A consumer brand wants a party toy for families with children from about six years up: an egg-shaped quiz robot, small enough to pass from hand to hand. It asks spoken questions, records the players' own, takes yes or no for an answer, changes its expression, and squirts water at the player who loses. It does not walk.

It will be used at a table by excited children with wet hands. They will spill water while filling it, knock it over and put a finger over the jet. It will not be dunked. Water must stay away from the electrics, and whoever changes the batteries needs a tool, as toy safety rules ask.

This is a cheap product and cost matters a great deal, though a leaking or broken toy costs the brand more than a few extra screws. A contract maker of plastic toys will build it. Its lines assemble by hand, with no fitting or adjusting of single pieces, and its toolroom charges dearly for side movements in a tool.

| Need | Target or limit |
|---|---|
| Yearly volume | 100,000 |
| Height, standing | at most 140 mm |
| Width and depth | at most 100 mm each |
| Mass with batteries, without water | at most 200 g |
| Supply | 3 V from household batteries |
| Games | three, and off, chosen by hand |
| Reach of the jet from a table | at least 0.5 m |
| Squirts from one filling | at least 15 |
| Child's thumb on any control, the face or a limb | 50 N |
| Push on the filler's closure | 30 N |
| Finger held over the jet | no burst, no leak inside |
| Knocked over when full | no water on the electrics |
| Battery cover | opens only with a tool; its fastener stays with it |

**Design reasoning**

## What the party does to it

Three cases size the toy: a 50 N thumb on thin walls, a finger on the jet that stalls the pump, and water loose beside a circuit board. Volume points to moulded pieces. Hand assembly means that most pieces should go in by a straight move and locate themselves.

## Getting water half a metre away

| Way to squirt | Sized for this toy | Verdict |
|---|---|---|
| Impeller on the motor | 16 mm at 5,300 rpm has a 4.4 m/s tip, enough for the jet | Its 2 mm shaft rubs in a wet seal at 0.55 m/s, right beside the motor |
| Rollers on a 2.5 mm hose | 0.31 mL a turn on a 10 mm radius needs 94 rpm, so 56:1 | A third gear stage, or 30 mm wheels; the hose stays pinched in storage |
| Piston pump | 6 mm bore, 5 mm stroke, 26:1 | Chosen; its seal moves at 0.05 m/s at most |

A 130-size motor gives 0.5 mN m at 5,300 rpm. Two stages, 8:38 and 8:44, make 26.1:1 and turn the crank at 203 rpm. Each stroke moves 0.14 mL, or 0.48 mL/s. Water leaves on half of each turn, so through a 0.6 mm jet its mean speed is 3.4 m/s. From 117 mm up and 10 degrees above level, that carries about 0.75 m to the table.

I allow 0.5 bar. On 28 mm² that is 1.4 N, and the seal drags with about 1 N. The crank needs 2.5 N x 2.5 mm = 6.3 mN m, and about 1 more for friction on the eccentric. The motor gives 0.5 x 26.1 x 0.8 = 10 mN m.

With the jet blocked, the motor stalls at 40 mN m on the crank. Dividing by the 2.5 mm throw plus 0.44 mm for friction gives 13.6 N, or 4.8 bar at mid-stroke. I design the circuit for 5 bar; nearer the stroke's end the crank's lever is shorter, so the true peak must be measured. Hoses, clips and joints must then be sized and tested with a margin over that peak, which may take a thicker hose. The barrel's 1.3 mm wall sees 0.5 x 3 / 1.3 = 1.2 MPa. The outlet hose is pushed off its 3.3 mm barbs with about 4 N, so it gets spring clips.

## Keeping the water at the back

The body splits into a front and a rear shell. Tank, pump, hoses and nozzle are all carried by the rear one, and can be tested wet before the toy is closed. The main board and the face sit in front, with a 1.3 mm splash wall behind them. Ears and speaker straddle the seam, outside the wall's cover. No hose joins the two shells.

A jet from the robot's mouth would be funnier, but when the toy stands, the mouth lies about 6 mm below even the lowest edge of the tank's floor. The tank would press on the jet all day, and a wet joint would sit among the lights. The nozzle therefore goes into the crest, about 18 mm above the level at which the filler overflows when the toy stands.

The filler cap is soft TPU on a tether. Its vent narrows to 0.4 mm, where surface tension holds 4 x 0.072 / (0.0004 x 9,810) = 73 mm of water. No corner of the tank is much more than 50 mm from it. That works only with the narrow end outside. As drawn it lies inside, and the 1 mm mouth, which water creeps up to, holds just 29 mm, so the vent must be turned round.

## Two small cells

AA cells would fit the outside limits. They weigh 23 g more a pair, over half of the mass still free, and are 4 mm thicker. The gear case has 0.3 mm to the splash wall in front and the battery bay close behind, so the belly would have to grow. AAA cells it is.

The door hooks in at the top and closes with one M2 screw, which a washer keeps in the door. A dam on the bay's roof enters a groove in the door and turns drips aside.

## Thumbs, domes and a selector

Each key presses a silicone dome with a carbon pill, which closes after 0.6 mm. The dome is also the return spring. The ear buttons travel 1.6 mm and the record button 1.2 mm; then they land on their boards. The worst ear press, 50 N at one rim, bends the 1.2 mm board to about 100 MPa, where FR4 breaks near 300.

The selector has four positions, 2 mm apart, and carries the knob of a slide switch. Its 32 mm bar covers the 12 mm slot at both ends of travel. The sill under it slopes outward.

## A face that can be leaned on

Twelve LEDs shine through a baffle, a diffuser and a cut mask behind a smoked window. The window goes in from inside, so that a child cannot prise it out, and is glued. An inward push then pulls on the glue, so six studs carry the load back to the baffle and its three screws. The price is a narrow strip of shell between window and ear. It has no margin under a lasting 50 N, and a crack would leave sharp edges, so the window must be narrowed beside the ears until a sum for lasting load shows a margin. The model below still has the wide window, the vent the wrong way round, electrics open to spills and a water circuit sized for 5 bar, and all of these hold up its release.

## Materials and processes

| Pieces | Material | Process |
|---|---|---|
| Shells, door, collars, buttons, arms, feet | ABS | injection moulding |
| Tank and lid, nozzle, cylinder and head, gear case and covers, splash wall, baffle | ABS | injection moulding |
| Window | PC | injection moulding |
| Lever, pinion, crank gear | acetal | injection moulding |
| Compound gear, piston | PA6 | injection moulding |
| Filler cap | TPU | injection moulding |
| Key domes, valve sheet, microphone boot | silicone | pressed |
| Diffuser, mask | PET film | die cut |
| Boards | FR4 | etched, machine placed |

ABS suits the wet pieces because it welds and takes solvent cement. Shell walls are 1.8 mm and most inner walls 1.3 to 1.5 mm, with 0.6 degrees of draft on most ribs and posts. Both shells draw straight off the seam, so most bosses, channels and recesses run that way. The feet's screw holes run upward, across the draw, and need side cores or drilling. The pin holes in the arms' tabs, the ear collars' hooks, the hose barbs on tank and valve head, and the nozzle's crossed bores need side movements too. All of these must be priced or designed out before tools are ordered.

Motor, switch, speaker, microphone, cells, contacts, hoses, U-cup, O-ring, gear pins, screws and plugs are bought.

## Leads that forgive a mistake

The cells feed a resettable fuse and the selector switch, which cuts everything. The toy draws about 0.95 A with the motor stalled. That is only 5% under the 1 A of plugs and switch, on estimated currents, so it must be measured, and then limited or given higher-rated parts if need be. A step-up converter makes 3.3 V, so that the motor does not reset the controller.

Cells and motor have three-way plugs, 5 mm wide, which cannot enter the two-way sockets of ears and speaker. They do fit each other's sockets. There, each return lands on an empty pin, so the toy stays dead and the end test finds it.

## Building and mending

1. Build pump, tank and ears on the bench.
2. Load the front shell: lever, record button, window, main board, face, speaker, ears.
3. Load the rear shell and test it wet.
4. Lay the shells open like a book, plug in the leads, and fit splash wall and arms.
5. Close in one straight move with four screws; add feet, cells and door.

Owners change cells only. Four screws open the shells once the feet are off, but tank, nozzle and window are joined for good.

## Check against the brief

| Target | Verdict |
|---|---|
| 100,000 a year | moulding suits it; moulding and hand assembly times are still to be worked out |
| Height 140 mm | met: 125 mm |
| Width, depth 100 mm | met: 85 mm over the arms, about 90 mm from lever to door rim |
| 200 g | 158 g by estimate; to be weighed |
| 3 V | met: two AAA cells |
| Three games and off | met: four switch positions |
| Jet 0.5 m | 0.75 m worked out; to be tested |
| 15 squirts | met with a margin only if the controller stops each squirt at 1.5 s: about 15 mL at 0.72 mL gives 20; the two seconds it is now allowed give 15, with no margin, so that limit must come down |
| 50 N thumb | missed: the window's surround has no margin under a lasting push, and a narrower window has to be worked out; controls and limbs are to be tested |
| 30 N on the cap | about 0.4 MPa in the neck's cement; to be tested |
| Finger on the jet | missed: designed for 5 bar, with no margin over the stall's true peak; that has to be measured, and hoses, clips and joints sized and tested above it |
| Knocked over | not shown: the cap's vent can leak until it is turned round; ear boards, speaker, motor and battery contacts lie outside the splash wall's cover, and spills or wet hands can wet the ear boards and the main board past their buttons; they need shields or a coating, then to be tested |
| Battery cover | met: captive screw |
| Low cost | not costed; pieces, tools and labour must be priced before release |

Other weak spots that stay open:
- The strainer is staked into a welded tank and cannot be changed; the brand has yet to say whether a clogged toy may be thrown away.
- Some mould faces that shut against each other, on shells, window and tank lid, lean less than 2 degrees. The toolmaker should lean them further.
- The 3.3 V rail must be measured on first samples.

design.py (build123d, millimetres) builds the pieces and their assembly, and ends with product, the parts list, where each made piece names the folder of its shop programs. Its other words: bodies: what moves as one, the first standing still; joins: how the copies of a body hold; joints: a tree, each at 0 in the pose drawn; holds_by: the pair that keeps a setting, or hand, or load; flexible: thin and springy; stops: copies that meet at the end of a range; loops: pins that close a linkage; couples: gears, screws, belts and cables; springs: their two ends; cables: drawn only; order: each copy with the way it comes from, and how far; show: about six seconds of the product at work; along: threaded on before the wire is fixed; tube: a soft hose that may be pinched shut; in_place: wound, tied or threaded where it sits; limbs: a latch, tab or flap that bends as part of its piece; yearly: how many are made in a year; spec: the ratings, loads, sizes and flows of such a product; turn: leaves its place by turning; drives: what moves each axis. Part 1 of 3:

FILE: design.py
"""Quizi, a hand-held quiz game in the shape of a robot, which squirts water at the player who loses."""

import functools
import math

from build123d import *


# ---- Body. Its frame leans back: X runs rearward from the seam, Y to the robot's right, Z up the seam.
LEAN = 10
BODY = Rot(0, LEAN, 0)
ACROSS = Location(Plane.YZ)  # X to the robot's right, Y up and Z rearward
FRONT, REAR = -1, 1
BOTH = (-1, 1)
WALL = 1.8
THIN_WALL = 1.3  # ribs and inner housings
PLATE = 1.5  # lugs and floors that screws clamp
DRAFT = 0.6
SEAM_DRAFT = 0.035  # slope of the skin where it leaves the seam
FIT = 0.1  # between pieces that lie on each other
PLAY = 0.25  # round pieces that slide
LEAD_IN = 0.3
EGG_BOTTOM, EGG_WIDEST, EGG_TOP = 5, 49.5, 116.5
EGG_REACH = {FRONT: (40, 2.45, 1.95), REAR: (41.5, 3.05, 1.92)}  # from the seam; fullness below and above the widest line
EGG_HALF_WIDTH = (35, 2.8, 1.95)
CREST = [  # z, reach to the front and to the rear, half width, fullness at the rear
    (78, 16, 33.5, 10.6, 2.3), (84, 17, 33.6, 11.2, 2.4), (90, 18, 33.4, 11.8, 2.6), (95, 18, 33.5, 12.1, 3), (100, 18, 34.3, 12.2, 3.5),
    (104, 18, 34.1, 12.2, 3.8), (108, 17.9, 32, 12.2, 3.8), (112, 17.5, 28.6, 12.1, 3.6), (116, 16.5, 24.4, 11.6, 3.2),
    (119.5, 14.8, 19.2, 10.7, 2.8), (122.5, 12.2, 13.4, 8.9, 2.4), (124.5, 9.2, 8.8, 6.7, 2.2), (125.6, 5.8, 5, 4.3, 2), (126, 2.2, 2, 1.8, 2)]
CREST_BLEND = 4
BROW = Plane((-15.5, 0, 110), x_dir=(0, 1, 0), z_dir=Vector(-1, 0, 0).rotate(Axis.Y, 18))  # flat front of the crest
BROW_RECESS_W, BROW_RECESS_Z, BROW_RECESS_DEPTH = 10.8, (111.8, 122.2), 0.7
FILLER = Pos(27.6, 0, 108.6) * Rot(0, 50, 0)  # flat back of the crest; its X runs down the slope
CREST_TIP_X, CREST_TIP_END = 8.4, (34.1, 98)  # the rounded tip starts this far down the slope, and ends at this x, z
LIP, LIP_HEIGHT = 1.05, 1.2  # stepped joint of the shells
WAIST_Z, WAIST_W, WAIST_DEPTH = 55.7, 3, 0.7
WAIST_START, WAIST_END_Y = 9.3, 21.8
BELLY_LINE = [(17.4, 45.5), (17.4, 40), (19, 38.3), (18.6, 26), (19.3, 12.5)]
BELLY_LINE_W, BELLY_LINE_DEPTH = 1.1, 0.5
SOUND_SLOTS = [(0, 10, 19), (-3.3, 7, 7), (3.3, 7, 7)]  # y, length to the front and to the rear; they are the drains too
SOUND_SLOT_W = 1.5

# ---- Screws: thread-forming for plastics, pilot holes 0.8 d
SCREW_D, SCREW_L, LONG_SCREW_L, SCREW_HEAD_D, SCREW_HEAD_H = 2, 6, 8, 3.8, 1.66
PILOT_D, PILOT_DEPTH, CLEAR_D, BOSS_D = 1.6, 5.3, 2.3, 4.2
SHELL_SCREW_D, SHELL_SCREW_L, SHELL_SCREW_HEAD_D, SHELL_SCREW_HEAD_H = 2.2, 13, 4.2, 1.83
UPPER_SCREW, LOWER_SCREW = (13.8, 104.5), (21.5, 19.7)  # y, z
SHELL_SCREWS = [(s * y, z) for y, z in (UPPER_SCREW, LOWER_SCREW) for s in BOTH]
SHELL_SCREW_SEAT, SHELL_POST_D, SHELL_PILOT_D, SHELL_CLEAR_D, SHELL_RECESS_D = 7.5, 4.4, 1.75, 2.5, 4.9

# ---- Face window; half outlines are (y, z) from the bottom up
WINDOW = [(0, 42.4), (6, 42.8), (10.5, 43.9), (15.6, 46.4), (19, 49.5), (22, 54), (23.8, 59.4), (24.5, 66), (24.1, 74), (22.4, 82.4), (19.7, 91),
          (16.5, 97.6), (13.3, 101.5), (10.8, 102.6), (8.3, 102.3), (5.8, 100.9), (3, 99.2), (0, 98.4)]
WINDOW_T, WINDOW_GAP, WINDOW_BEVEL = 1.6, 0.15, 0.85
WINDOW_TABS = [(s * y, z) for y, z in ((23, 57), (5.6, 100.4), (20.3, 51.6)) for s in BOTH]
WINDOW_TAB_D = 3.8
WINDOW_LAP, WINDOW_LAP_T = 1.2, 1.1  # the window is glued all round, on a flange under the wall
WINDOW_BUTT_Y, WINDOW_BUTT_Z = 22, (79, 99.5)  # beside the ears it is glued by its edge

# ---- Ears; Z of their frame points out along the button, Y up
EAR_TILT, EAR_Z, EAR_OUT = 40, 71, 30
LEFT_EAR = Pos(0, 0, EAR_Z) * Rot(90 - EAR_TILT, 0, 0) * Pos(0, 0, EAR_OUT)
EARS = [LEFT_EAR, Rot(0, 0, 180) * LEFT_EAR]
COLLAR_TOP, COLLAR_TOP_R, COLLAR_CHAMFER, COLLAR_FLARE, COLLAR_WALL = 8.6, 17.1, 1, 5.5, 1.4
COLLAR_FOOT_Y, COLLAR_FOOT_Z = (-12.4, -3.7), -2.6
COLLAR_NOTCH_Z, COLLAR_TOP_NOTCH_Z = 0.8, 6.6
COLLAR_EDGE = [(-20, COLLAR_NOTCH_Z), (COLLAR_FOOT_Y[0], COLLAR_NOTCH_Z), (COLLAR_FOOT_Y[0] + 0.2, COLLAR_FOOT_Z), (COLLAR_FOOT_Y[1] - 0.2, COLLAR_FOOT_Z), (COLLAR_FOOT_Y[1], COLLAR_NOTCH_Z),
               (4, COLLAR_NOTCH_Z), (-COLLAR_FOOT_Y[0] - 0.3, 3), (-COLLAR_FOOT_Y[0], COLLAR_TOP_NOTCH_Z), (20, COLLAR_TOP_NOTCH_Z)]  # of the skirt: y, z
SLEEVE_R, SLEEVE_END = 14.1, -3.2
EAR_BOSS_X, EAR_BOARD_TURN = 15.2, Rot(0, 0, 38)  # the board lies aslant, so that its screws stay clear of the window
EAR_SILL_X, EAR_SILL = 14.7, [(-10, -4.6), (-3.4, -4.6), (0, -1.6), (10, -0.3)]  # its end, and its underside
EAR_HOOK_X, EAR_HOOK_W, EAR_HOOK_R, EAR_HOOK_T = 3.5, 2.5, 16.3, 2
LOWER_HOOK_R, LOWER_HOOK_ROOT_W = 15.5, 5.2
EAR_POST_Z, EAR_WALL_Z = -0.3, (-1.1, -4.2)  # under the screw post; outside and inside the wall below the ear
BUTTON_R, BUTTON_TOP, BUTTON_WALL, BUTTON_CHAMFER = 12.6, 13.6, 1.4, 1.3
BUTTON_LUGS, LUG_H = [(-90, 3.6), (15, 2.4), (165, 2.4)], 1.4  # angle and width; the wide one keeps the symbol upright
CROSS_L, CROSS_W, CROSS_END_W, SYMBOL_DEPTH = 17.8, 3.8, 5, 0.6
EDGE_BLEND = 0.8  # on the chamfers of collars and buttons, and the step of the toe caps
RING_D, RING_W = 16, 3.4
EAR_TRAVEL, RECORD_TRAVEL = 1.6, 1.2  # each key closes after 0.6
DOME_D, DOME_H, DOME_PRELOAD, DOME_VENT = 9.6, 4.6, 0.2, (1, 0.3)
PILL_D, PILL_T, PILL_GAP = 2.8, 0.5, 0.8
DOME_PEG_PITCH, DOME_PEG_D, DOME_PEG_L = 7.6, 1.5, 2.2
STEM_D = 4.4
EAR_BOARD_OUTLINE, EAR_BOARD_T = [(8.5, -5.8), (12.5, -2.6), (16.5, -2.2), (17.5, -0.8), (17.5, 0.8), (16.5, 2.2), (12.5, 2.6), (8.5, 5.8)], 1.2
EAR_WIRE_PADS = [(s * 1.2 - 7.4, -3.5) for s in BOTH]

# ---- Arms; Z of their frame points out of the body, Y up
LEFT_ARM = Pos(0, -32, 48) * Rot(90, 0, 0)
ARMS = [LEFT_ARM, Rot(0, 0, 180) * LEFT_ARM]
ARM_R, ARM_BOTTOM, ARM_TOP = 10.4, -19.4, 19.3
ARM_SEAT_Y = 33.6  # a flat on the shells under each arm
ARM_GROOVES, ARM_GROOVE_W, ARM_GROOVE_DEPTH = (-3.2, -7.3), 1.4, 0.5
ARM_WALL = 1.5
TAB_T = 1.6  # tabs of arms and feet
ARM_TAB_L, ARM_TAB_END, ARM_PIN_PITCH, ARM_PIN_IN, ARM_PIN_W, ARM_PIN_T = 18, -3.6, 11, 0.8, 2.6, 1.6

# ---- Feet; X of their frame runs from the step of the toe cap to the heel
FOOT = Pos(-18.3, -19, 0) * Rot(0, 0, 19)
FOOT_DOME, TOE_DOME = ((10, -1.2), (40.6, 11.3, 19)), ((1, -0.7), (13.6, 9.3, 17))  # middle, and half length, width and height
FOOT_SINK, FOOT_WALL = 5, 1.5  # the middle of each dome lies this far under the sole
FOOT_TAB_Y, FOOT_TAB_W, FOOT_TAB_Z = 14.5, 5, (4.4, 9)
FOOT_SCREWS = {FRONT: (-14, 15.5, 5.6), REAR: (14, 12.5, 5)}  # one into each shell
FOOT_RIB_X = 15.5

# ---- Selector lever and record button
LEVER_PROFILE = [(-40, 41.8), (-43.9, 42), (-44.6, 39), (-44.2, 35), (-43, 31.2), (-40.9, 31.2), (-42, 37.3), (-40.8, 38.2), (-40, 38.2)]  # x, z
LEVER_Z, LEVER_SLOT_W, GUIDE_PLAY = 40, 12, 0.15
LEVER_W, LEVER_Y, LEVER_STEP = 5, 1, 2  # off and three games
LEVER_BAR_X, LEVER_BAR_Z, LEVER_BAR_T, LEVER_HALF_L = -36.6, (39.15, 42.2), 1.3, 16  # a greased bar behind the slot, swept back along the wall
LEVER_WING = [(LEVER_BAR_X, 3), (-34.5, 9.5), (-31.8, 13.8)]  # x, y of its front
RUNNER_X, RUNNER_W, SHELF_T, RAIL_W = -30.4, 1.6, 1.2, 24  # its ends run between shelf and board, and the window's rail holds it down
SHELF_Z, RAIL_Z = LEVER_BAR_Z[0] - GUIDE_PLAY, LEVER_BAR_Z[1] + GUIDE_PLAY
RECORD_Z, RECORD_H, RECORD_FACE_X, RECORD_TILT = 31, 11, -39.5, 13
RECORD_W, RECORD_CORNER, RECORD_SEAT_X, RECORD_WEB_T = 12, 4, -34, 1.1
RECORD_LEG_Y, RECORD_LEG_W, RECORD_LEG_H = 6.1, 2, 5  # the legs slide in two channels that reach back to the board
RECORD_FACE = Plane((0, 0, RECORD_SEAT_X - RECORD_FACE_X), x_dir=(1, 0, 0), z_dir=Vector(0, 0, 1).rotate(Axis.X, RECORD_TILT))
RECORD = Pos(RECORD_SEAT_X, 0, RECORD_Z) * Rot(0, 0, 180) * ACROSS

# ---- Battery door and bay
DOOR = [(0, 20.8), (7, 20.8), (13, 21.2), (18, 23), (20.5, 27), (21, 33), (21.9, 37), (22.6, 45), (23.6, 55), (24, 63), (22.8, 68), (18.5, 70.9), (12.5, 72.7), (7, 74.4), (0, 75.3)]
DOOR_RIM = [(19.4, 33, 20.8, 33, 0.5), (20.1, 38, 21.8, 38, 0.9), (20.7, 46, 22.5, 46, 1.4), (21.3, 55, 23.4, 55, 1.7), (21.6, 62, 23.7, 63, 1.8),
            (20, 65.8, 22, 68.5, 1.8), (15.2, 67, 16, 71.5, 1.8), (8, 66.8, 8.5, 73.8, 1.8), (0, 66.5, 0, 75.1, 1.8)]  # inner y, z; outer y, z; height
DOOR_T, DOOR_GAP = 1.5, 0.3
DOOR_MARKS, MARK_R, MARK_W, MARK_DEPTH = [(y, z) for y in (-12, -4, 4, 12) for z in (45.5, 35.5)], 2.1, 1.3, 0.5
DOOR_SCREW_Z, DOOR_BOSS_D, DOOR_BOSS_X, DOOR_SCREW_L = 16.5, 7, 29.5, 6
RETAINER_D, RETAINER_T = 3.8, 0.5  # the washer that keeps the screw in the door
DOOR_SCREW_SEAT = DOOR_BOSS_X + RETAINER_T + PLATE
NUT_AF, NUT_H = 4, 1.6  # ISO 4032 M2
DOOR_HOOK_W, DOOR_HOOK_Z = 8.2, (73.1, 76.9)
HOOK_WINDOW_W, HOOK_RAMP = 9, 2.4  # the hook is ramped underneath, and swings out over the bay's roof
DAM_W, DAM_T, DAM_H = 23.6, 1.2, 0.7  # the roof ends in a dam, which enters a groove in the door
CELL_D, CELL_L, CELL_PITCH = 10.3, 44.3, 11.5  # AAA cell, IEC LR03
BAY_W, BAY_Z, BAY_FLOOR = 22.8, (21.2, 71.1), 22.4
CONTACT_FOOT = 5.5  # from the floor to the middle of a cell
CELL_X = BAY_FLOOR + CONTACT_FOOT
CONTACT_T, CONTACT_SLOT, CONTACT_LIP, CONTACT_NIB, CONTACT_BARB = 0.5, 1, 1, 1, 1.2  # the barbs stand 0.1 higher than the drafted slot
CONTACT_Z = [z + way * CONTACT_FOOT * math.tan(math.radians(DRAFT)) for z, way in zip(BAY_Z, BOTH)]  # the end walls, beside the middle of the cells
SINGLE_W, SINGLE_H, SINGLE_L, TAG_W = 9.2, 10.4, 17, 3  # single contacts for AAA cells
BRIDGE_W, BRIDGE_H, BRIDGE_FOOT, BRIDGE_TAB_W = 21, 9.5, 6, 4.5
SPRING_H = CONTACT_Z[1] - CONTACT_Z[0] - CELL_L - 2 * CONTACT_T - CONTACT_NIB  # 7 and 8 when free

# ---- Filler cap, tank and nozzle
CAP_D, CAP_T, CAP_VENT_D = 17.5, 1.1, 1
VENT_THROAT_D = 0.4  # its meniscus holds 70 mm of water
STRAP_W, STRAP_L, STRAP_H = 5, 7.8, 2.2
TETHER_Z, TETHER_T, TETHER_END_Z = 118.4, 1.4, 112  # the strap runs on through a slot, and turns down to an eye
NECK_D, NECK_BORE, NECK_L, NECK_FLARE, NECK_SKEW = 10.4, 8.4, 4.2, 26, 23  # a skew cone, which enters its seat from the front
CEMENT = 0.05  # room for solvent cement or glue
TANK_X, TANK_W, TANK_Z, TANK_CORNER = (-9, 25), 28.4, (73.2, 87), 12  # with its lid it holds 16 mL
WELD_FLANGE, WELD_STEP, WELD_RIDGE_W, WELD_RIDGE_H, FUNNEL_INSET = 2, 0.9, 0.7, 0.5, 1.5
WELD_MELT, GATE_NOTCH = 0.06, 3  # the ridge spreads into a layer this thick; the nest is notched beside the lid's gate
TANK_SCREW_Y, TANK_SCREW_Z, WET_POST_X = 10.3, 68.2, 15
SUMP_D, SUMP_DEPTH, STRAINER_T = 8, 2.8, 1.2
STAKE_R, STAKE_D, STAKE_HEAD_D, STAKE_HEAD_H = 5, 1.6, 3.2, 0.5  # three studs are melted down over the strainer
HOSE_D, HOSE_BORE, HOSE_BEND = 4.5, 2.5, 9
CLIP_WIRE, CLIP_SQUEEZE, CLIP_AT = 0.6, 0.2, 1.4
SPIGOT_D, SPIGOT_L, SPIGOT_BORE, BARB_D = 3, 5, 1.2, 3.3  # for silicone tube of 2.5 mm bore
NOZZLE_Z, NOZZLE_SEAT_X, NOSE_D, NOSE_L, NOZZLE_FLANGE_D, NOZZLE_FLANGE_T = 116, -7.4, 3.6, 5.6, 6.8, 1.2
NOZZLE_D, NOZZLE_L, NOZZLE_BORE, ELBOW_AT, ELBOW_L = 4.8, 12, 1.8, 4.6, 3  # its body, behind the seat
NOZZLE_PIN_D, NOZZLE_PIN_L, NOZZLE_PIN_FLAT, NOZZLE_POST_W = 2.4, 3.6, 0.3, 3  # the pin that carries and plugs it
NOZZLE_POST_X = NOZZLE_SEAT_X + NOZZLE_L + TETHER_T
ORING_BORE, ORING_CORD, GLAND_D, GLAND_L = 3.5, 1.5, 6, 2  # of the O-ring on its nose
JET_D, JET_L, JET_CONE_L = 0.6, 0.6, 1.4
HOSE_LOW_Z, HOSE_X, HOSE_SLANT_Z = 70.7, -11.7, (90.8, 103.2)  # under the tank, up its front, and across to the nozzle
NOZZLE = Pos(NOZZLE_SEAT_X, 0, NOZZLE_Z) * Rot(0, -90, 0)

# ---- Pump, in a frame on the crank's axis at the motor's face: X rearward, Y up, Z to the robot's left
PUMP = Pos(7, 0.5, 30) * Rot(90, 0, 0)
MODULE, SHIFT, BACKLASH, CLOSER = 0.5, 0.45, 0.1, 0.05  # the centres lie closer by what the gears give way on their pins
PINION_ADDENDUM = 0.85  # in modules; it leaves a land on the tips
PINION_TEETH, COMPOUND_TEETH, CRANK_TEETH = 8, 38, 44
COMPOUND_ANGLE, MOTOR_ANGLE = 145, 102
COMPOUND_AT = Vector(MODULE * (PINION_TEETH + CRANK_TEETH) / 2 - CLOSER, 0).rotate(Axis.Z, COMPOUND_ANGLE)
MOTOR_AT = COMPOUND_AT + Vector(MODULE * (PINION_TEETH + COMPOUND_TEETH) / 2 - CLOSER, 0).rotate(Axis.Z, MOTOR_ANGLE)
PIN_D, PIN_L, PIN_Z, GEAR_BORE, PINION_BORE, HUB_D = 2, 14, 1, 2.15, 1.97, 4.6
PINION_Z, COMPOUND_Z, CRANK_Z = (2.1, 6.6), (3.3, 5.3, 8.8), (3.3, 5.9, 8.5, 12.7)  # steps along each axis
END_PLAY = 0.2
THROW, ECCENTRIC_D, CRANK_POCKET_X, CRANK_POCKET_D = 2.5, 8.8, 3.9, 3.6
BORE, BARREL_D, BARREL_L = 6, 8.8, 11.5
PISTON_Z, YOKE_T, YOKE_WALL, PISTON_TOP, PISTON_HEAD_L, PISTON_TAIL = 10.6, 3, 1.6, 18.1, 3.8, 15.7
SEAL_Y, SEAL_H, SEAL_LIP_T, SEAL_FLARE = 16.2, 2, 0.4, (0.1, 0.25)  # a U-cup, whose lips stand in this far on the rod and out this far on the bore
GROOVE_D, GROOVE_W = 3, 2.1  # seal, gears and eccentric run in silicone grease
CASE_X, CASE_Y, CASE_DEPTH, CASE_CORNER, CASE_WALL = (-22.2, 13.1), (-13.3, 24.6), 15.3, 4.1, 1.4
CASE_SCREWS = [(-16.5, -7.6), (10.2, 14.3)]
PUMP_LUGS = [(-3.5, -5), (4, 21)]  # y, z of the screws in the case's and the cover's lug
MOTOR_LUG = (8.85, 13.9, -17.5)  # the screw in the motor cover's lug, from the middle of the motor's face
LUG_W, LUG_TIP = 6.4, 3
VALVE_FACE_Y, FLANGE_T, FLANGE_R, WING_X, WING_W = 23.1, 2, 5.2, 7.3, 9.2
HEAD_T, HEAD_BOSS_L, HEAD_NOTCH_W, HEAD_NOTCH_DEPTH = 2.4, 6.1, 7.8, 8
CYLINDER = PUMP * Pos(0, VALVE_FACE_Y, PISTON_Z) * Rot(-90, 0, 0)
OUTLET_Y, INLET_Y, HEAD_SCREW_Y = -1.9, 4.9, (-8.6, 11.4)
SHEET_R, SHEET_T, SHEET_POCKET = 4.1, 1, 0.8
FLAP_R, FLAP_ROOM_R, FLAP_ROOM_DEPTH, FLAP_NECK, PORT_D = 1.7, 2.7, 2.2, 1.6, 1.8
FLAP_ROOT, SEAT_RAMP = 2.2, 5  # the outlet's seat bends its flap by this angle, so that it stays shut under the tank's head of water
BEAD_R, BEAD_W, BEAD_H = (FLAP_ROOM_R + SHEET_R) / 2, 0.7, 0.15  # a bead on the head presses into the sheet round each flap
HEAD_H = FLAP_ROOM_DEPTH + THIN_WALL
MOTOR_D, MOTOR_FLATS, MOTOR_L, MOTOR_PILOT_D, MOTOR_BELL_D, MOTOR_SHAFT_L = 20, 15, 25, 6, 10, 9.5  # 130-size motor
MOTOR_TAG_Y, MOTOR_TAG_L, ARMATURE_D = 7.3, 2.6, 13
MOTOR_COLLAR_H, MOTOR_SCREW_Y = 6, 14.2

# ---- Boards and face: the main board's parts look rearward, the face board's forward
MAIN_X, MAIN_Z, MAIN_T = -27, 34, 1.6
MAIN = Pos(MAIN_X, 0, MAIN_Z) * ACROSS
MAIN_OUTLINE = [(10, -15.3), (16.3, -9.8), (19.8, -2.5), (19.8, 9), (18.6, 14.6)]
MAIN_SCREWS = [(s * 12.5, -6.4) for s in BOTH]
MIC_AT, MIC_D, MIC_H, MIC_PIN_PITCH, MIC_SEAT_X, MIC_PORT_D = (13.3, -0.2), 6, 2.7, 1.9, -31.4, 1.5
MIC_HORN_D, BOOT_SQUEEZE = 3.2, 0.6
SWITCH_AT, DOME_AT = (0, LEVER_Z - MAIN_Z), (0, RECORD_Z - MAIN_Z)
SWITCH_L, SWITCH_W, SWITCH_H, SWITCH_ROWS, KNOB_W, KNOB_H = 14, 6, 4.5, 2.6, 2, 3.6
SWITCH_PINS = [(k * LEVER_STEP, s * SWITCH_ROWS / 2) for s in BOTH for k in range(-2, 3)]
SOCKET_PITCH, SOCKET_W, SOCKET_OFFSET, SOCKET_H, PLUG_H = 1.5, 3.5, -0.45, 4.5, 5.6  # JST ZH
BOARD_HOLE_D, PEG_HOLE_D, SOCKET_HOLE_D, LEAD_HOLE_D = 2.2, 1.4, 0.73, 0.8
SOCKETS = {"left ear": (-15, 11.8), "cells": (-8.7, 11.8), "motor": (8.7, 11.8), "right ear": (15, 11.8), "speaker": (-6.5, -11.5)}
LEAD_WAYS, POWER_WAYS = 2, 3  # the plugs of cells and motor are too wide for the sockets of ears and speaker
SOCKET_NETS = {"left ear": ("GND", "NO_KEY"), "right ear": ("GND", "YES_KEY"), "speaker": ("SPK_P", "SPK_N"),
               "cells": ("GND", None, "BAT"), "motor": (None, "MOTOR", "VCC")}  # each leaves the other's return empty, so a swap closes no circuit
RIBBON_SOCKET, RIBBON_NETS = (0, 11.8), ("+3V3", "GND", "MOSI", "LATCH", "SCK")
RIBBON_WAYS = len(RIBBON_NETS)
FACE_X, FACE_Z, FACE_T, BAFFLE_DEPTH, BAFFLE_ARM_W, BAFFLE_ARM_T, FILM_T, FILM_CORNER = -20.2, 68, 1.2, 5.3, 6, 2, 0.25, 2
FACE = Pos(FACE_X, 0, FACE_Z) * Rot(0, 0, 180) * ACROSS
FACE_CELLS = {"brow": (9.7, 13.4, 8.6, 4.6), "eye": (9.7, 6, 8.6, 8), "cheek": (9.7, -1.5, 8.6, 4.8), "smile": (10.3, -7.5, 7.4, 5),
              "frown": (10.3, -13.7, 7.4, 5), "mouth": (3, -10.6, 5, 11.2)}  # x, y, width and height of the cells on one side
CHIP_CELL = (0, 5.9, 8.6, 19.6)
CRATE_W, CRATE_H = 30.4, 34.6
MASK_OPENINGS = [(9.3, 12.8, 6.4, 3, 0), (9.3, 5.3, 6, 6, 0), (10, -2.3, 3, 3, 0), (10, -8, 4.4, 3, 25), (10, -13, 4.4, 3, -25), (0, -10.6, 9, 3.6, 0)]  # x, y, length, width, slant
FACE_OUTLINE = [(15.2, -17.3), (15.2, -7), (19.8, -4), (19.8, 0), (15.2, 3), (15.2, 17.3)]
FACE_SCREWS = [(s * 17, -2) for s in BOTH]
RIBBON_PADS = [(k * SOCKET_PITCH, 13.6) for k in range(-2, 3)]
BAFFLE_POSTS = [*((FACE_X - BAFFLE_ARM_T, s * 22.3, 47.5) for s in BOTH), (-16.8, 0, 101.6)]
SPLASH_X, SPLASH_SCREWS = -16.8, [(s * 25.3, 36) for s in BOTH]
SPLASH_OUTLINE = [(15, 14.2), (17.5, 23), (25, 26), (28.3, 34), (28.3, 39.5), (25, 41), (25, 46), (28.5, 47.5), (27.8, 62), (22, 65), (19, 76), (12.5, 80), (10.5, 94)]
WIRE_D, RIBBON_T, WIRE_LANE_X = 0.8, 0.5, -17.35  # the wires run on the dry side of the splash wall, and cross it in its left notch
CELL_WIRES, MOTOR_WIRES = (-27.6, (45.3, 44.3)), (-27.2, (43, 41.9))  # y and the two heights in the notch
MOTOR_WIRE_X, MOTOR_WIRE_Z, MOTOR_SOLDER_Y = (-12.4, -11.2), 61, 27.8
SPEAKER_D, SPEAKER_Z, SPEAKER_RIM_H, SPEAKER_H, SPEAKER_RIB_Y, SPEAKER_TAG_X = 23, 9, 2.2, 4.8, 6.5, -8.8


def slope(degrees):
    return math.tan(math.radians(degrees))


def post(start, end, d, draft=DRAFT):
    """A round post or hole that is d across at its start and widens towards its end."""
    way = Vector(end) - Vector(start)
    plane = Plane(start, z_dir=way)
    if not draft:
        return Solid.make_cylinder(d / 2, way.length, plane)
    return Solid.make_cone(d / 2, d / 2 + way.length * slope(draft), way.length, plane)


def rib(x0, x1, y, z, w, h, draft=DRAFT):
    """A rib or pocket along X that is w by h at x0 and widens towards x1."""
    grow = 2 * abs(x1 - x0) * slope(draft)
    ends = [Wire.make_rect(w + g, h + g, Plane((x, y, z), x_dir=(0, 1, 0), z_dir=(1, 0, 0))) for x, g in ((x0, 0), (x1, grow))]
    return Solid.make_loft(ends, ruled=True)


def slab(x0, x1):
    """All that lies between two planes parallel to the seam."""
    return Solid.make_box(abs(x1 - x0), 200, 300, Plane((min(x0, x1), -100, -100)))


def beyond(plane):
    """All that lies on the outer side of a plane."""
    return Solid.make_box(120, 120, 60, Plane(plane.from_local_coords((-60, -60, 0)), plane.x_dir, plane.z_dir))


def mirrored(half):
    """A whole outline from its right half, which runs from the bottom up."""
    return [*half, *((-a, b) for a, b in reversed(half) if a)]


def contour(half, grow, x):
    """A smooth symmetric outline, grown all round; x is a number, or a function of y and z."""
    points = [Vector(0, y, z) for y, z in mirrored(half)]
    ways = [((points[(k + 1) % len(points)] - p).normalized() + (p - points[k - 1]).normalized()).normalized() for k, p in enumerate(points)]
    run = [0]
    for a, b in zip(points, [*points[1:], points[0]]):
        run.append(run[-1] + (b - a).length)
    grown = [p + Vector(x(p.Y, p.Z) if callable(x) else x, w.Z * grow, -w.Y * grow) for p, w in zip(points, ways)]
    return Wire([Edge.make_spline(grown, periodic=True, parameters=run)])


def prism(half, grow, x0, x1, draft=0):
    """Such an outline drawn along X; with draft it widens towards x1."""
    flare = abs(x1 - x0) * slope(draft) / 2
    return Solid.make_loft([contour(half, grow - flare, x0), contour(half, grow + flare, x1)], ruled=True)


def ring(z, reach, half, fullness, side, count):
    """A level section of the skin. Its widest line lies just past the seam, which gives the shell its draft."""
    shift = SEAM_DRAFT ** (1 / (fullness - 1))
    a, b = reach / (1 - shift), half / (1 - shift**fullness) ** (1 / fullness)
    points = []
    for k in range(count):
        c, s = -math.cos(2 * math.pi * k / count), math.sin(2 * math.pi * k / count)
        r = (abs(c) ** fullness + abs(s) ** fullness) ** (-1 / fullness)
        points.append(Vector(side * a * (r * c - shift), side * b * r * s, z))
    return Wire([Edge.make_spline(points, periodic=True, parameters=list(range(count + 1)))])


def egg_size(size, z, inset=0):
    """The egg's reach or half width at a height."""
    upper = z > EGG_WIDEST
    rise = abs(z - EGG_WIDEST) / ((EGG_TOP - EGG_WIDEST if upper else EGG_WIDEST - EGG_BOTTOM) - inset)
    return (size[0] - inset) * (1 - rise ** size[1 + upper]) ** (1 / size[1 + upper])


def skin_x(side, across, z, inset=0):
    """How far from the seam the skin lies; across is the share of the half width."""
    return egg_size(EGG_REACH[side], z, inset) * (math.sqrt(1 - across**2 * (1 - SEAM_DRAFT**2)) - SEAM_DRAFT) / (1 - SEAM_DRAFT)


def back_x(y, z):
    return skin_x(REAR, y / egg_size(EGG_HALF_WIDTH, z), z)


def window_bevel():
    """The bevel round the window's opening."""
    foot = lambda y, z: -skin_x(FRONT, y / egg_size(EGG_HALF_WIDTH, z, WINDOW_BEVEL), z, WINDOW_BEVEL)
    steps = [(2.3, -45), (2, lambda y, z: foot(y, z) - 1.2), (-0.5, lambda y, z: foot(y, z) + 0.3), (-1, -12)]
    return Solid.make_loft([contour(WINDOW, grow, x) for grow, x in steps], ruled=True)


def egg_levels(inset):
    """Heights at even steps along the egg's outline."""
    levels = []
    for angle in range(-84, 85, 8):
        n = EGG_HALF_WIDTH[1 + (angle > 0)]
        c, s = math.cos(math.radians(angle)), abs(math.sin(math.radians(angle)))
        end = EGG_TOP - inset if angle > 0 else EGG_BOTTOM + inset
        levels.append(EGG_WIDEST + (end - EGG_WIDEST) * s / (c**n + s**n) ** (1 / n))
    return levels


@functools.cache
def egg(side, inset=0):
    """The egg as it is on one side of the seam, inset under its skin."""
    return Solid.make_loft([ring(z, egg_size(EGG_REACH[side], z, inset), egg_size(EGG_HALF_WIDTH, z, inset), 2, side, 12) for z in egg_levels(inset)])


@functools.cache
def whole_egg(inset):
    """Both sides in one solid, to shape what lies across the seam."""
    rings = []
    for z in egg_levels(inset):
        turns = [(math.cos(k * math.pi / 8), math.sin(k * math.pi / 8)) for k in range(16)]
        points = [(-skin_x(FRONT, s, z, inset) if c > 0 else skin_x(REAR, s, z, inset), s * egg_size(EGG_HALF_WIDTH, z, inset), z) for c, s in turns]
        rings.append(Wire([Edge.make_spline(points, periodic=True, parameters=list(range(17)))]))
    return Solid.make_loft(rings)


@functools.cache
def half_egg(side, inset=0, past=0):
    """The egg on one side, to some way past the seam, with the flats for the arms."""
    corners = [(side * x, s * (ARM_SEAT_Y - inset - x * slope(1))) for x, s in ((-past, -1), (60, -1), (60, 1), (-past, 1))]
    return (egg(side, inset) & Solid.extrude(Face(Wire.make_polygon(corners)), (0, 0, 130))).solid()


def over_filler():
    """All that lies over the filler's flat and round the tip below it."""
    top, low = ((p.X, p.Z) for p in (spot(FILLER, -40), spot(FILLER, CREST_TIP_X)))
    x, z = CREST_TIP_END
    with BuildPart() as over:
        with BuildSketch(Plane.XZ):
            with BuildLine():
                flat = Line(top, low)
                TangentArc(low, CREST_TIP_END, tangent=flat % 1)
                Polyline(CREST_TIP_END, (x + 0.3, z - 4), (60, z - 4), (60, top[1]), top)
            make_face()
        extrude(amount=CAP_D, both=True)
    return over.part


def crest(side, inset=0):
    """The crest with its flat: for the nozzle in front, for the filler cap behind."""
    base, front_most, rear_most, widest, _ = CREST[4]
    rings = []
    for z, front, rear, half, fullness in CREST[3 if side == FRONT else 0:]:
        reach = front * (1 - inset / front_most) if side == FRONT else rear * (1 - inset / rear_most)
        lowered = z - inset * max(z - base, 0) / (CREST[-1][0] - base)
        rings.append(ring(lowered, reach, half * (1 - inset / widest), 2 if side == FRONT else fullness, side, 12 if side == FRONT else 16))
    flat = BROW.offset(-inset * (WALL + BROW_RECESS_DEPTH) / WALL) if side == FRONT else Plane(FILLER).offset(-inset)
    return Solid.make_loft(rings) - (over_filler() if side == REAR and not inset else beyond(flat))


@functools.cache
def skin(side, inset=0):
    """Egg and crest on one side, to a little past the seam."""
    past = LIP_HEIGHT + 1
    return (half_egg(side, inset, past) + (crest(side, inset) & slab(-side * past, side * 60))).solid()


def half_skin(side, inset=0):
    return (skin(side, inset) & slab(0, side * 60)).solid()


def collar_radius(z):
    return COLLAR_TOP_R + (COLLAR_TOP - COLLAR_CHAMFER - z) * slope(COLLAR_FLARE)


def collar_cone(inset, top):
    """The collar's skirt as a solid cone."""
    bottom = SLEEVE_END - 3
    return Solid.make_cone(collar_radius(bottom) - inset, collar_radius(top) - inset, top - bottom, Plane((0, 0, bottom)))


def along_ear(outline, start):
    """An outline of y, z in an ear's frame, drawn to the front and to the rear from some way out; it widens as it goes."""
    with BuildPart() as bars:
        with BuildSketch(Plane.YZ.offset(start)) as section:
            Polygon(*outline, align=None)
        far = offset(section.sketch, 15 * slope(DRAFT), kind=Kind.INTERSECTION, mode=Mode.PRIVATE).translate((15, 0, 0))
        loft([section.sketch, far], ruled=True)
        mirror(about=Plane.YZ)
    return bars.part


def ear_sills():
    """Sills under the collars' skirts, which strengthen the strips between ears and window"""
    sills = along_ear([*EAR_SILL, (EAR_SILL[-1][0], COLLAR_TOP), (EAR_SILL[0][0], COLLAR_TOP)], EAR_SILL_X - 0.3)
    return [ear * sill for ear in EARS for sill in sills.solids()]


def ear_opening():
    """The opening for a collar's sleeve and skirt, which lets the shells slide on from front and rear"""
    half = -COLLAR_FOOT_Y[0] + PLAY
    with BuildPart() as opening:
        with BuildSketch(Plane.XY.offset(SLEEVE_END - 2.9)):
            Polygon((-20, 0.2 - half), (0, -half), (20, 0.2 - half), (20, half - 0.2), (0, half), (-20, half - 0.2), align=None)
        extrude(amount=COLLAR_TOP - SLEEVE_END + 1.8)
        add(collar_cone(-PLAY, COLLAR_TOP), mode=Mode.INTERSECT)
        add(along_ear([(-20, COLLAR_FOOT_Z - PLAY), *((y + PLAY, z - PLAY) for y, z in COLLAR_EDGE[3:]), (20, -10), (-20, -10)], EAR_SILL_X), mode=Mode.SUBTRACT)
        with BuildSketch(Plane.XY.offset(SLEEVE_END - 2.9)):
            Circle(SLEEVE_R + PLAY)
        extrude(amount=COLLAR_TOP - SLEEVE_END + 1.8)
    return opening.part


def tray(w, h, r, z0, z1, draft=DRAFT, at=(0, 0)):
    """A block or pocket along Z with round corners, which is w by h at z0 and widens towards z1."""
    grow = abs(z1 - z0) * slope(draft)
    with BuildPart() as block:
        for z, g in ((z0, 0), (z1, grow)):
            with BuildSketch(Plane((*at, z))):
                RectangleRounded(w + 2 * g, h + 2 * g, r + g) if r else Rectangle(w + 2 * g, h + 2 * g)
        loft(ruled=True)
    return block.part


def hull(circles):
    """The outline drawn tight round circles (x, y, radius): the first is the largest, and the others stand out from it."""
    (x0, y0, r0), *others = circles
    faces = [Face(Wire.make_circle(r, Plane((x, y, 0)))) for x, y, r in circles]
    for x, y, r in others:
        way = Vector(x - x0, y - y0)
        turn = math.degrees(math.acos((r0 - r) / way.length))
        left, right = (way.normalized().rotate(Axis.Z, s * turn) for s in (1, -1))
        faces.append(Face(Wire.make_polygon([Vector(x0, y0) + right * r0, Vector(x, y) + right * r, Vector(x, y) + left * r, Vector(x0, y0) + left * r])))
    return faces[0].fuse(*faces[1:]).clean().face()


def pilot(mouth, end, d=PILOT_D):
    """The drafted hole for a thread-forming screw, which has its size 2 mm in."""
    return post(mouth, end, d + 4 * slope(DRAFT), -DRAFT)


def screw_boss(at, side, d=BOSS_D, hole=PILOT_D, depth=PILOT_DEPTH):
    """A boss with its pilot hole, from its top outward through one shell's wall."""
    x, y, z = at
    return post(at, (side * 42, y, z), d) - pilot(at, (x + side * depth, y, z), hole)


def seam_slots(side):
    """Notches in both shells' rims: for the tabs of arms and feet, and for sound and drips."""
    slots = [rib(-TAB_T / 2 - FIT, TAB_T / 2 + FIT + (side == FRONT), s * ARM_SEAT_Y, spot(LEFT_ARM).Z, 5.2, ARM_TAB_L + 2 * FIT, 0) for s in BOTH]
    slots += [rib(-TAB_T / 2 - 0.4, TAB_T / 2 + 0.4, s * FOOT_TAB_Y, 7, FOOT_TAB_W + 2 * PLAY, 6, 0) for s in BOTH]
    for y, ahead, behind in SOUND_SLOTS:
        w, tip = SOUND_SLOT_W / 2, SOUND_SLOT_W / 2 - 0.2
        outline = Wire.make_polygon([(-ahead, y - tip), (0, y - w), (behind, y - tip), (behind, y + tip), (0, y + w), (-ahead, y + tip)])
        slots.append(Solid.extrude(Face(outline), (0, 0, SPEAKER_Z)))
    return slots


def speaker_jaws(side):
    """Two notched ribs that grip the speaker's rim"""
    edge = math.sqrt((SPEAKER_D / 2) ** 2 - (SPEAKER_RIB_Y - THIN_WALL / 2) ** 2) + FIT
    top = SPEAKER_Z + SPEAKER_RIM_H + PLATE
    jaws = []
    for s in BOTH:
        jaw = rib(side * (edge - 2.4), side * 30, s * SPEAKER_RIB_Y, (top + EGG_BOTTOM) / 2, THIN_WALL, top - EGG_BOTTOM)
        jaws.append(jaw - rib(0, side * edge, s * SPEAKER_RIB_Y, SPEAKER_Z + SPEAKER_RIM_H / 2, 4, SPEAKER_RIM_H + FIT, 0))
    return jaws


def foot_ribs(side):
    """Ribs that take the feet's screws"""
    x, y, z = FOOT_SCREWS[side]
    return [rib(x - side * BOSS_D / 2, side * 30, s * y, z + LONG_SCREW_L / 2, BOSS_D - 0.2, LONG_SCREW_L) for s in BOTH]


def foot_pilots(side):
    x, y, z = FOOT_SCREWS[side]
    return [pilot((x, s * y, z + 1), (x, s * y, z + LONG_SCREW_L + 0.5)) for s in BOTH]


def post_ties(side):
    """Webs that tie the shells' screw posts to the wall"""
    (y0, z0), (y1, z1) = LOWER_SCREW, UPPER_SCREW
    start = side * (LIP_HEIGHT + 0.6)
    return [*(rib(start, side * 25, s * (y0 + 6), z0, 9.4, 1.2) for s in BOTH), *(post((start, s * (y1 + 1.6), z1 + 1.6), (side * 20, s * (y1 + 1.6), z1 + 1.6), 2.6) for s in BOTH)]


def waist_groove(side):
    return [rib(side * WAIST_START, side * 38, s * (WAIST_END_Y + 8), WAIST_Z, 15.2, WAIST_W - 0.3, 1) - half_egg(side, WAIST_DEPTH) for s in BOTH]


def door_outline(grow):
    """The door's outline with its screw tab, drawn along X."""
    tab = post((20, 0, DOOR_SCREW_Z), (46, 0, DOOR_SCREW_Z), DOOR_BOSS_D + 2 * grow - 0.2)
    neck = rib(20, 46, 0, DOOR_SCREW_Z + 4, DOOR_BOSS_D + 2 * grow - 0.8, 6)
    return prism(DOOR, grow, 20, 46, 1).fuse(tab, neck)


def door_seat(grow, depth):
    """The door's outline, down to a depth under the skin."""
    return door_outline(grow) - half_egg(REAR, depth)


def bay(grow):
    return rib(BAY_FLOOR - grow, 44, 0, sum(BAY_Z) / 2, BAY_W + 2 * grow, BAY_Z[1] - BAY_Z[0] + 2 * grow, DRAFT if not grow else 0.8)


def bay_dam(grow):
    return rib(42, 30, 0, BAY_Z[1] + DAM_T / 2, DAM_W + 2 * grow, DAM_T + 2 * grow) & half_egg(REAR, DOOR_T + FIT - DAM_H - grow)


def hook_window():
    """The opening under the wall that the door's hook reaches into"""
    low, high = DOOR_HOOK_Z[0] - 0.2, DOOR_HOOK_Z[1] + 1.5
    return rib(42, 28, 0, (low + high) / 2, HOOK_WINDOW_W, high - low) & half_egg(REAR, WALL - 0.4)


def neck(grow, low, high):
    """The tank's neck between two levels of the filler's frame, or its seat in the shell."""
    ends = [Wire.make_circle(NECK_D / 2 + grow - z * slope(NECK_FLARE), Plane((z * slope(NECK_SKEW), 0, z))) for z in (low, high)]
    return Solid.make_loft(ends, ruled=True)


def nozzle_pin(grow):
    """The pin that plugs the nozzle from behind, or its socket, in the nozzle's frame; a flat keeps the elbow upright."""
    r, root, tip = NOZZLE_PIN_D / 2 + grow, -NOZZLE_L - TETHER_T, NOZZLE_PIN_L - NOZZLE_L + 8 * grow
    with BuildPart() as pin:
        with BuildSketch(Plane.XZ):
            Polygon((0, root), (r, root), (r - 0.04, tip - 0.6), (r - LEAD_IN - FIT, tip), (0, tip), align=None)
        revolve(axis=Axis.Z)
        split(bisect_by=Plane((r - NOZZLE_PIN_FLAT, 0, root), z_dir=Vector(1, 0, 0).rotate(Axis.Y, -DRAFT)), keep=Keep.BOTTOM)
    return pin.part


def spigot(start, way):
    """A barbed spigot for the hose, without its bore."""
    with BuildPart() as barb:
        with BuildSketch(Plane.XZ):
            Polygon((0, 0), (SPIGOT_D / 2, 0), (SPIGOT_D / 2, SPIGOT_L - 2.8), (BARB_D / 2, SPIGOT_L - 2.2), (SPIGOT_D / 2 - 0.1, SPIGOT_L), (0, SPIGOT_L), align=None)
        revolve(axis=Axis.Z)
    return Location(Plane(start, z_dir=way)) * barb.part


def spot(place, x=0, y=0, z=0):
    """A point given in one of the frames."""
    return (place * Pos(x, y, z)).position


def heading(place, x, y, z):
    return spot(place, x, y, z) - spot(place)


PUMP_LUG_X = WET_POST_X - spot(PUMP).X
PUMP_POSTS = [*(tuple(spot(PUMP, PUMP_LUG_X, y, z)) for y, z in PUMP_LUGS), tuple(spot(PUMP * Pos(MOTOR_AT), *MOTOR_LUG))]
TANK_POSTS = [(WET_POST_X, s * TANK_SCREW_Y, TANK_SCREW_Z) for s in BOTH]
OUTLET_PORT, INLET_PORT = (spot(CYLINDER, 0, y, HEAD_H) for y in (OUTLET_Y, INLET_Y))
TANK_PORT = Vector(INLET_PORT.X, INLET_PORT.Y, TANK_Z[0] - SUMP_DEPTH)
NOZZLE_PORT = spot(NOZZLE, -ELBOW_L, 0, -ELBOW_AT)


# ---- The outside


def record_channels():
    """Channels that guide the record button's legs and seat them"""
    inner, outer, end = RECORD_W / 2 + GUIDE_PLAY, RECORD_LEG_Y + RECORD_LEG_W / 2 + GUIDE_PLAY, MAIN_X - PLAY
    high, wall = RECORD_LEG_H + 2 * GUIDE_PLAY, THIN_WALL - FIT
    return [rib(end, -42, s * (inner + outer + wall) / 2, RECORD_Z, outer + wall - inner, high + 2 * wall) - rib(RECORD_SEAT_X, end, s * outer / 2, RECORD_Z, outer, high) for s in BOTH]


def lever_shelf():
    """The shelf that the lever slides on. It is cut away in the middle, so that drips fall short of the switch"""
    z = SHELF_Z - SHELF_T / 2
    return rib(RUNNER_X - GUIDE_PLAY, -42, 0, z, 2 * (LEVER_HALF_L + LEVER_W), SHELF_T - FIT) - rib(LEVER_BAR_X + 1, MAIN_X, 0, z, SWITCH_L + 2, 2 * SHELF_T)


def lever_slot():
    """The notch under the window. Its sill slopes outward, and sheds what drips from the face."""
    (x, z), inside = LEVER_PROFILE[-1], LEVER_BAR_X - PLAY
    with BuildPart() as slot:
        with BuildSketch(Plane.XZ):
            Polygon((x - 2, z - PLAY), (x, z - GUIDE_PLAY), (inside, SHELF_Z + FIT / 2), (inside, WINDOW[2][1]), (x - 2, WINDOW[2][1]), align=None)
        extrude(amount=LEVER_SLOT_W / 2, both=True)
    return slot.part


def nozzle_gland():
    """The hole for the nozzle's nose and its O-ring, with a lead-in for each"""
    r, hole, floor = GLAND_D / 2, NOSE_D / 2 + FIT, FIT + GLAND_L
    with BuildPart() as gland:
        with BuildSketch(Plane.XZ):
            Polygon((0, 0), (r + LEAD_IN + FIT, 0), (r, FIT + LEAD_IN), (r, floor), (hole + LEAD_IN, floor), (hole, floor + LEAD_IN), (hole + CEMENT, NOSE_L + 2), (0, NOSE_L + 2), align=None)
        revolve(axis=Axis.Z)
    return gland.part

def make_front_shell():
    posts = [*((MAIN_X, y, MAIN_Z + z) for y, z in MAIN_SCREWS), *BAFFLE_POSTS, *((SPLASH_X, y, z) for y, z in SPLASH_SCREWS)]
    arm_pins = [spot(arm, 0, s * ARM_PIN_PITCH / 2, -ARM_PIN_IN) for arm in ARMS for s in BOTH]
    mic_y, mic_z = MIC_AT[0], MAIN_Z + MIC_AT[1]
    with BuildPart() as room:
        add(skin(FRONT, WALL))
        add([*(screw_boss((0, s * y, z), FRONT, SHELL_POST_D, SHELL_PILOT_D, depth) for (y, z), depth in ((UPPER_SCREW, 8), (LOWER_SCREW, 14)) for s in BOTH),
             *(post(at, (-42, *at[1:]), BOSS_D) for at in posts),
             post((MIC_SEAT_X, mic_y, mic_z), (-42, mic_y, mic_z), MIC_HORN_D + 2),
             *speaker_jaws(FRONT), *foot_ribs(FRONT),
             *(rib(-TAB_T / 2 - 2 * FIT, -22, math.copysign(abs(p.Y) + 1.4, p.Y), p.Z, 6, ARM_PIN_T + 0.2) for p in arm_pins),
             *record_channels(), lever_shelf(),
             post((NOZZLE_SEAT_X - FIT, 0, NOZZLE_Z), (-16, 0, NOZZLE_Z), GLAND_D + 2 * THIN_WALL)], mode=Mode.SUBTRACT)
        add([*post_ties(FRONT), *ear_sills()], mode=Mode.SUBTRACT)
    with BuildPart() as belly_line:
        with BuildSketch(Plane.YZ.offset(-12)):
            Polygon(*BELLY_LINE, *((y - BELLY_LINE_W, z) for y, z in reversed(BELLY_LINE)), align=None)
        extrude(amount=30, dir=(-1, 0, 0))
        mirror(about=Plane.XZ)
        add(half_egg(FRONT, BELLY_LINE_DEPTH), mode=Mode.SUBTRACT)
    with BuildPart() as brow_recess:
        low, high = BROW_RECESS_Z
        with BuildSketch(Plane.YZ.offset(-8)) as arch:
            with Locations((0, (low + high) / 2)):
                Rectangle(BROW_RECESS_W, high - low)
            fillet(arch.vertices().group_by(Axis.Y)[-1], BROW_RECESS_W / 2 - 0.4)
        extrude(amount=-7.5)
        add(beyond(BROW.offset(-BROW_RECESS_DEPTH)), mode=Mode.INTERSECT)
    with BuildPart() as openings:
        add([prism(WINDOW, 0, -45, -14, 1), window_bevel()])
        add(lever_slot())
        with BuildSketch(Plane.YZ.offset(RECORD_SEAT_X)):
            with Locations((0, RECORD_Z)):
                RectangleRounded(RECORD_W + 2 * GUIDE_PLAY, RECORD_H + 2 * GUIDE_PLAY, RECORD_CORNER + GUIDE_PLAY)
        extrude(amount=-8)
        add(NOZZLE * nozzle_gland())
        add(post((-42, mic_y, mic_z), (MIC_SEAT_X, mic_y, mic_z), MIC_PORT_D, 0) + post((MIC_SEAT_X, mic_y, mic_z), (MIC_SEAT_X - 2.6, mic_y, mic_z), MIC_HORN_D, -19))
        add([pilot(at, (at[0] - PILOT_DEPTH, *at[1:])) for at in posts])
        add(foot_pilots(FRONT))
        add([brow_recess.part, *seam_slots(FRONT), *(ear * ear_opening() for ear in EARS)])
    with BuildPart() as shell:
        add(half_skin(FRONT))
        add(skin(FRONT, LIP) & slab(-1, LIP_HEIGHT))
        add([*waist_groove(FRONT), belly_line.part], mode=Mode.SUBTRACT)
        add(room.part, mode=Mode.SUBTRACT)
        add(openings.part, mode=Mode.SUBTRACT)
        add([rib(LIP_HEIGHT - FIT, -2, p.Y, p.Z, ARM_PIN_W - FIT, ARM_PIN_T - FIT, 1) for p in arm_pins])  # pins through the tabs of the arms
    return shell.part


def neck_seat():
    return FILLER * neck(CEMENT, -WALL - PLAY, PLAY)


def tether_slot():
    return rib(24, NOZZLE_POST_X, 0, TETHER_Z + TETHER_T / 2, STRAP_W + FIT, TETHER_T + FIT / 2, DRAFT / 2)


def make_rear_shell():
    nut_x = DOOR_BOSS_X - PLATE
    with BuildPart() as room:
        add(skin(REAR, WALL))
        add(skin(FRONT, LIP - FIT) & slab(-1, LIP_HEIGHT + 0.2))
        add(door_seat(DOOR_GAP + PLATE, DOOR_T + FIT + PLATE), mode=Mode.SUBTRACT)
        add([bay(PLATE) + post((nut_x - NUT_H, 0, DOOR_SCREW_Z), (40, 0, DOOR_SCREW_Z), DOOR_BOSS_D + 2.6),
             *(post((0, y, z), (SHELL_SCREW_SEAT, y, z), SHELL_POST_D + 0.1) + post((SHELL_SCREW_SEAT - 1.3, y, z), (34, y, z), SHELL_RECESS_D + 2.2) for y, z in SHELL_SCREWS),
             *(screw_boss(at, REAR, BOSS_D - 0.1, depth=7) for at in [*PUMP_POSTS, *TANK_POSTS]),
             rib(NOZZLE_POST_X, 26, 0, NOZZLE_Z, NOZZLE_POST_W, 2 * (TETHER_Z - NOZZLE_Z - 2 * FIT)) + NOZZLE * nozzle_pin(0),
             *speaker_jaws(REAR), *foot_ribs(REAR)], mode=Mode.SUBTRACT)
        add([*post_ties(REAR), *ear_sills()], mode=Mode.SUBTRACT)
    with BuildPart() as openings:
        add(bay(0))  # the bay, with lips that hold the contacts and slots for their tags
        add([rib(CELL_X + 3, BAY_FLOOR - 1, y, z + way * (CONTACT_SLOT + (FIT + CONTACT_LIP) / 2), 4.2, CONTACT_LIP) for z, way in zip(BAY_Z, (1, -1)) for y in (-BAY_W / 2, 0, BAY_W / 2)], mode=Mode.SUBTRACT)
        add([rib(BAY_FLOOR - PLATE - 1, BAY_FLOOR + 0.5, s * CELL_PITCH / 2, z + way * CONTACT_SLOT / 2, w, CONTACT_SLOT, 0) for z, way, w in zip(BAY_Z, (1, -1), (5.8, 3.3)) for s in BOTH])
        add(post((DOOR_BOSS_X, 0, DOOR_SCREW_Z), (40, 0, DOOR_SCREW_Z), DOOR_BOSS_D - 0.1))
        add(post((nut_x - 3, 0, DOOR_SCREW_Z), (DOOR_BOSS_X + 1, 0, DOOR_SCREW_Z), CLEAR_D, 0))
        with BuildSketch(Plane.YZ.offset(nut_x)):
            with Locations((0, DOOR_SCREW_Z)):
                RegularPolygon(NUT_AF / 2 - 0.04, 6, major_radius=False)
        extrude(amount=-2 * NUT_H)
        add([post((SHELL_SCREW_SEAT, y, z), (34, y, z), SHELL_RECESS_D) + post((SHELL_SCREW_SEAT + 1, y, z), (-1, y, z), SHELL_CLEAR_D - FIT) for y, z in SHELL_SCREWS])
        add([neck_seat(), tether_slot()])
        add([*foot_pilots(REAR), *seam_slots(REAR), *(ear * ear_opening() for ear in EARS)])
    with BuildPart() as shell:
        add(skin(REAR))
        junction = [e for e in shell.edges() if (box := e.bounding_box()).min.Z > CREST[0][0] and box.min.X < 0 and box.max.X > CREST[0][2] - 3]
        fillet(junction, CREST_BLEND)
        add(slab(0, 60), mode=Mode.INTERSECT)
        add(waist_groove(REAR), mode=Mode.SUBTRACT)
        add(door_seat(DOOR_GAP, DOOR_T + FIT) - bay_dam(0), mode=Mode.SUBTRACT)
        add(room.part, mode=Mode.SUBTRACT)
        add(openings.part, mode=Mode.SUBTRACT)
        add(hook_window(), mode=Mode.SUBTRACT)
    return shell.part


def window_studs():
    """Studs that reach from under the wall back to the baffle, which holds them"""
    low, high = BAFFLE_POSTS[0][0], BAFFLE_POSTS[2][0]
    return Compound([post((high if z > FACE_Z else low, y, z), (-40, y, z), WINDOW_TAB_D) for y, z in WINDOW_TABS])


def window_rail():
    return rib(MAIN_X - SWITCH_H - PLAY, -42, 0, RAIL_Z + SHELF_T / 2, RAIL_W, SHELF_T - FIT)


def window_butt():
    low, high = WINDOW_BUTT_Z
    return Compound([rib(-46, 0, s * WINDOW_BUTT_Y, (low + high) / 2, WINDOW_BUTT_Y, high - low) for s in BOTH])


def window_flange():
    """The outline of flange, studs and rail along X. The flange is notched round the posts, and ends at the rail"""
    posts = [post((0, y, z), (-46, y, z), SHELL_POST_D + 2 * FIT) for y, z in [*SHELL_SCREWS[:2], BAFFLE_POSTS[2][1:]]]
    flange = prism(WINDOW, WINDOW_LAP, -45, -EAR_SILL_X - PLAY, 1).cut(*posts, *window_butt().solids(), rib(-46, 0, 0, RAIL_Z - 1.7, RAIL_W + 2, 4, 0))
    return flange.fuse(*window_studs().solids(), window_rail())


def make_face_window():
    with BuildPart() as room:
        add([prism(WINDOW, -WINDOW_LAP - WINDOW_GAP, -46, -10, 1), window_butt()])
        add(half_egg(FRONT, WINDOW_T), mode=Mode.INTERSECT)
        add(half_egg(FRONT, WALL + WINDOW_LAP_T))
        add([window_studs(), window_rail()], mode=Mode.SUBTRACT)
    with BuildPart() as window:
        add(prism(WINDOW, -WINDOW_GAP, -45, -14, 1) & half_egg(FRONT))
        add(window_flange() & half_egg(FRONT, WALL + CEMENT))
        add(room.part, mode=Mode.SUBTRACT)
    return window.part


def door_hook():
    """The wide hook that reaches under the wall above the door"""
    low, high = DOOR_HOOK_Z
    x = back_x(0, high) - 3.6
    ramp = beyond(Plane((x, 0, low + HOOK_RAMP), x_dir=(0, 1, 0), z_dir=(-HOOK_RAMP, 0, x - back_x(0, low) + DOOR_T)))
    return rib(x, 42, 0, (low + high) / 2, DOOR_HOOK_W - 0.1, high - low - 0.1) - ramp


def make_battery_door():
    sections = []
    for y0, z0, y1, z1, height in [*DOOR_RIM, *((-a, b, -c, d, h) for a, b, c, d, h in reversed(DOOR_RIM[:-1]))]:
        inner, outer = Vector(back_x(y0, z0) - 0.5, y0, z0), Vector(back_x(y1, z1) - 0.5, y1, z1)
        apex = (inner + outer) / 2 + Vector(2 * (height + 0.5), 0, 0)
        root = (inner + outer) / 2 - Vector(0.6, 0, 0)
        sections.append(Wire([Edge.make_bezier(inner, apex, outer), Edge.make_bezier(outer, root, inner)]))
    with BuildPart() as marks:
        with BuildSketch(Plane.YZ.offset(34)):
            with Locations(*DOOR_MARKS):
                add(question_mark())
        extrude(amount=10)
        add(half_egg(REAR, MARK_DEPTH), mode=Mode.SUBTRACT)
    with BuildPart() as inside:  # screw boss, and ribs over the cells
        add(post((DOOR_BOSS_X, 0, DOOR_SCREW_Z), (40, 0, DOOR_SCREW_Z), DOOR_BOSS_D - 0.6))
        add([rib(CELL_X + CELL_D / 2 + 0.3, 42, s * CELL_PITCH / 2, sum(BAY_Z) / 2 + 2, 1.2, BAY_Z[1] - BAY_Z[0] - 14) for s in BOTH])
        add(half_egg(REAR, DOOR_T - 0.6), mode=Mode.INTERSECT)
    with BuildPart() as door:
        add(door_outline(0))
        add(door_hook() & half_egg(REAR, WALL + FIT))
        add(half_egg(REAR), mode=Mode.INTERSECT)
        add(half_egg(REAR, DOOR_T) - door_hook(), mode=Mode.SUBTRACT)
        add(Solid.make_loft(sections))
        add(inside.part)
        for start, end, d, draft in ((DOOR_SCREW_SEAT, 42, 4.3, DRAFT), (DOOR_BOSS_X, 42, CLEAR_D, 0), (DOOR_BOSS_X + RETAINER_T, DOOR_BOSS_X, RETAINER_D + 2 * FIT, 0)):
            add(post((start, 0, DOOR_SCREW_Z), (end, 0, DOOR_SCREW_Z), d, draft), mode=Mode.SUBTRACT)
        add([marks.part, bay_dam(PLAY)], mode=Mode.SUBTRACT)
    return door.part


def question_mark():
    with BuildSketch() as mark:
        Circle(MARK_R + MARK_W / 2)
        Circle(MARK_R - MARK_W / 2, mode=Mode.SUBTRACT)
        with Locations((-MARK_W / 2, 0)):
            Rectangle(2 * MARK_R, 2 * MARK_R, align=(Align.MAX, Align.MAX), mode=Mode.SUBTRACT)
        with Locations((0, -MARK_R - 0.35)):
            Rectangle(MARK_W, 1.8)
        with Locations((0, -2 * MARK_R - 0.9)):
            Circle(MARK_W / 2)
    return mark.sketch


def hook_ribs(reach):
    return Compound([tray(EAR_HOOK_W - 0.2, 2 * reach - 0.2, 0, SLEEVE_END - 4, COLLAR_TOP - 1, at=(s * EAR_HOOK_X, 0)) for s in BOTH])
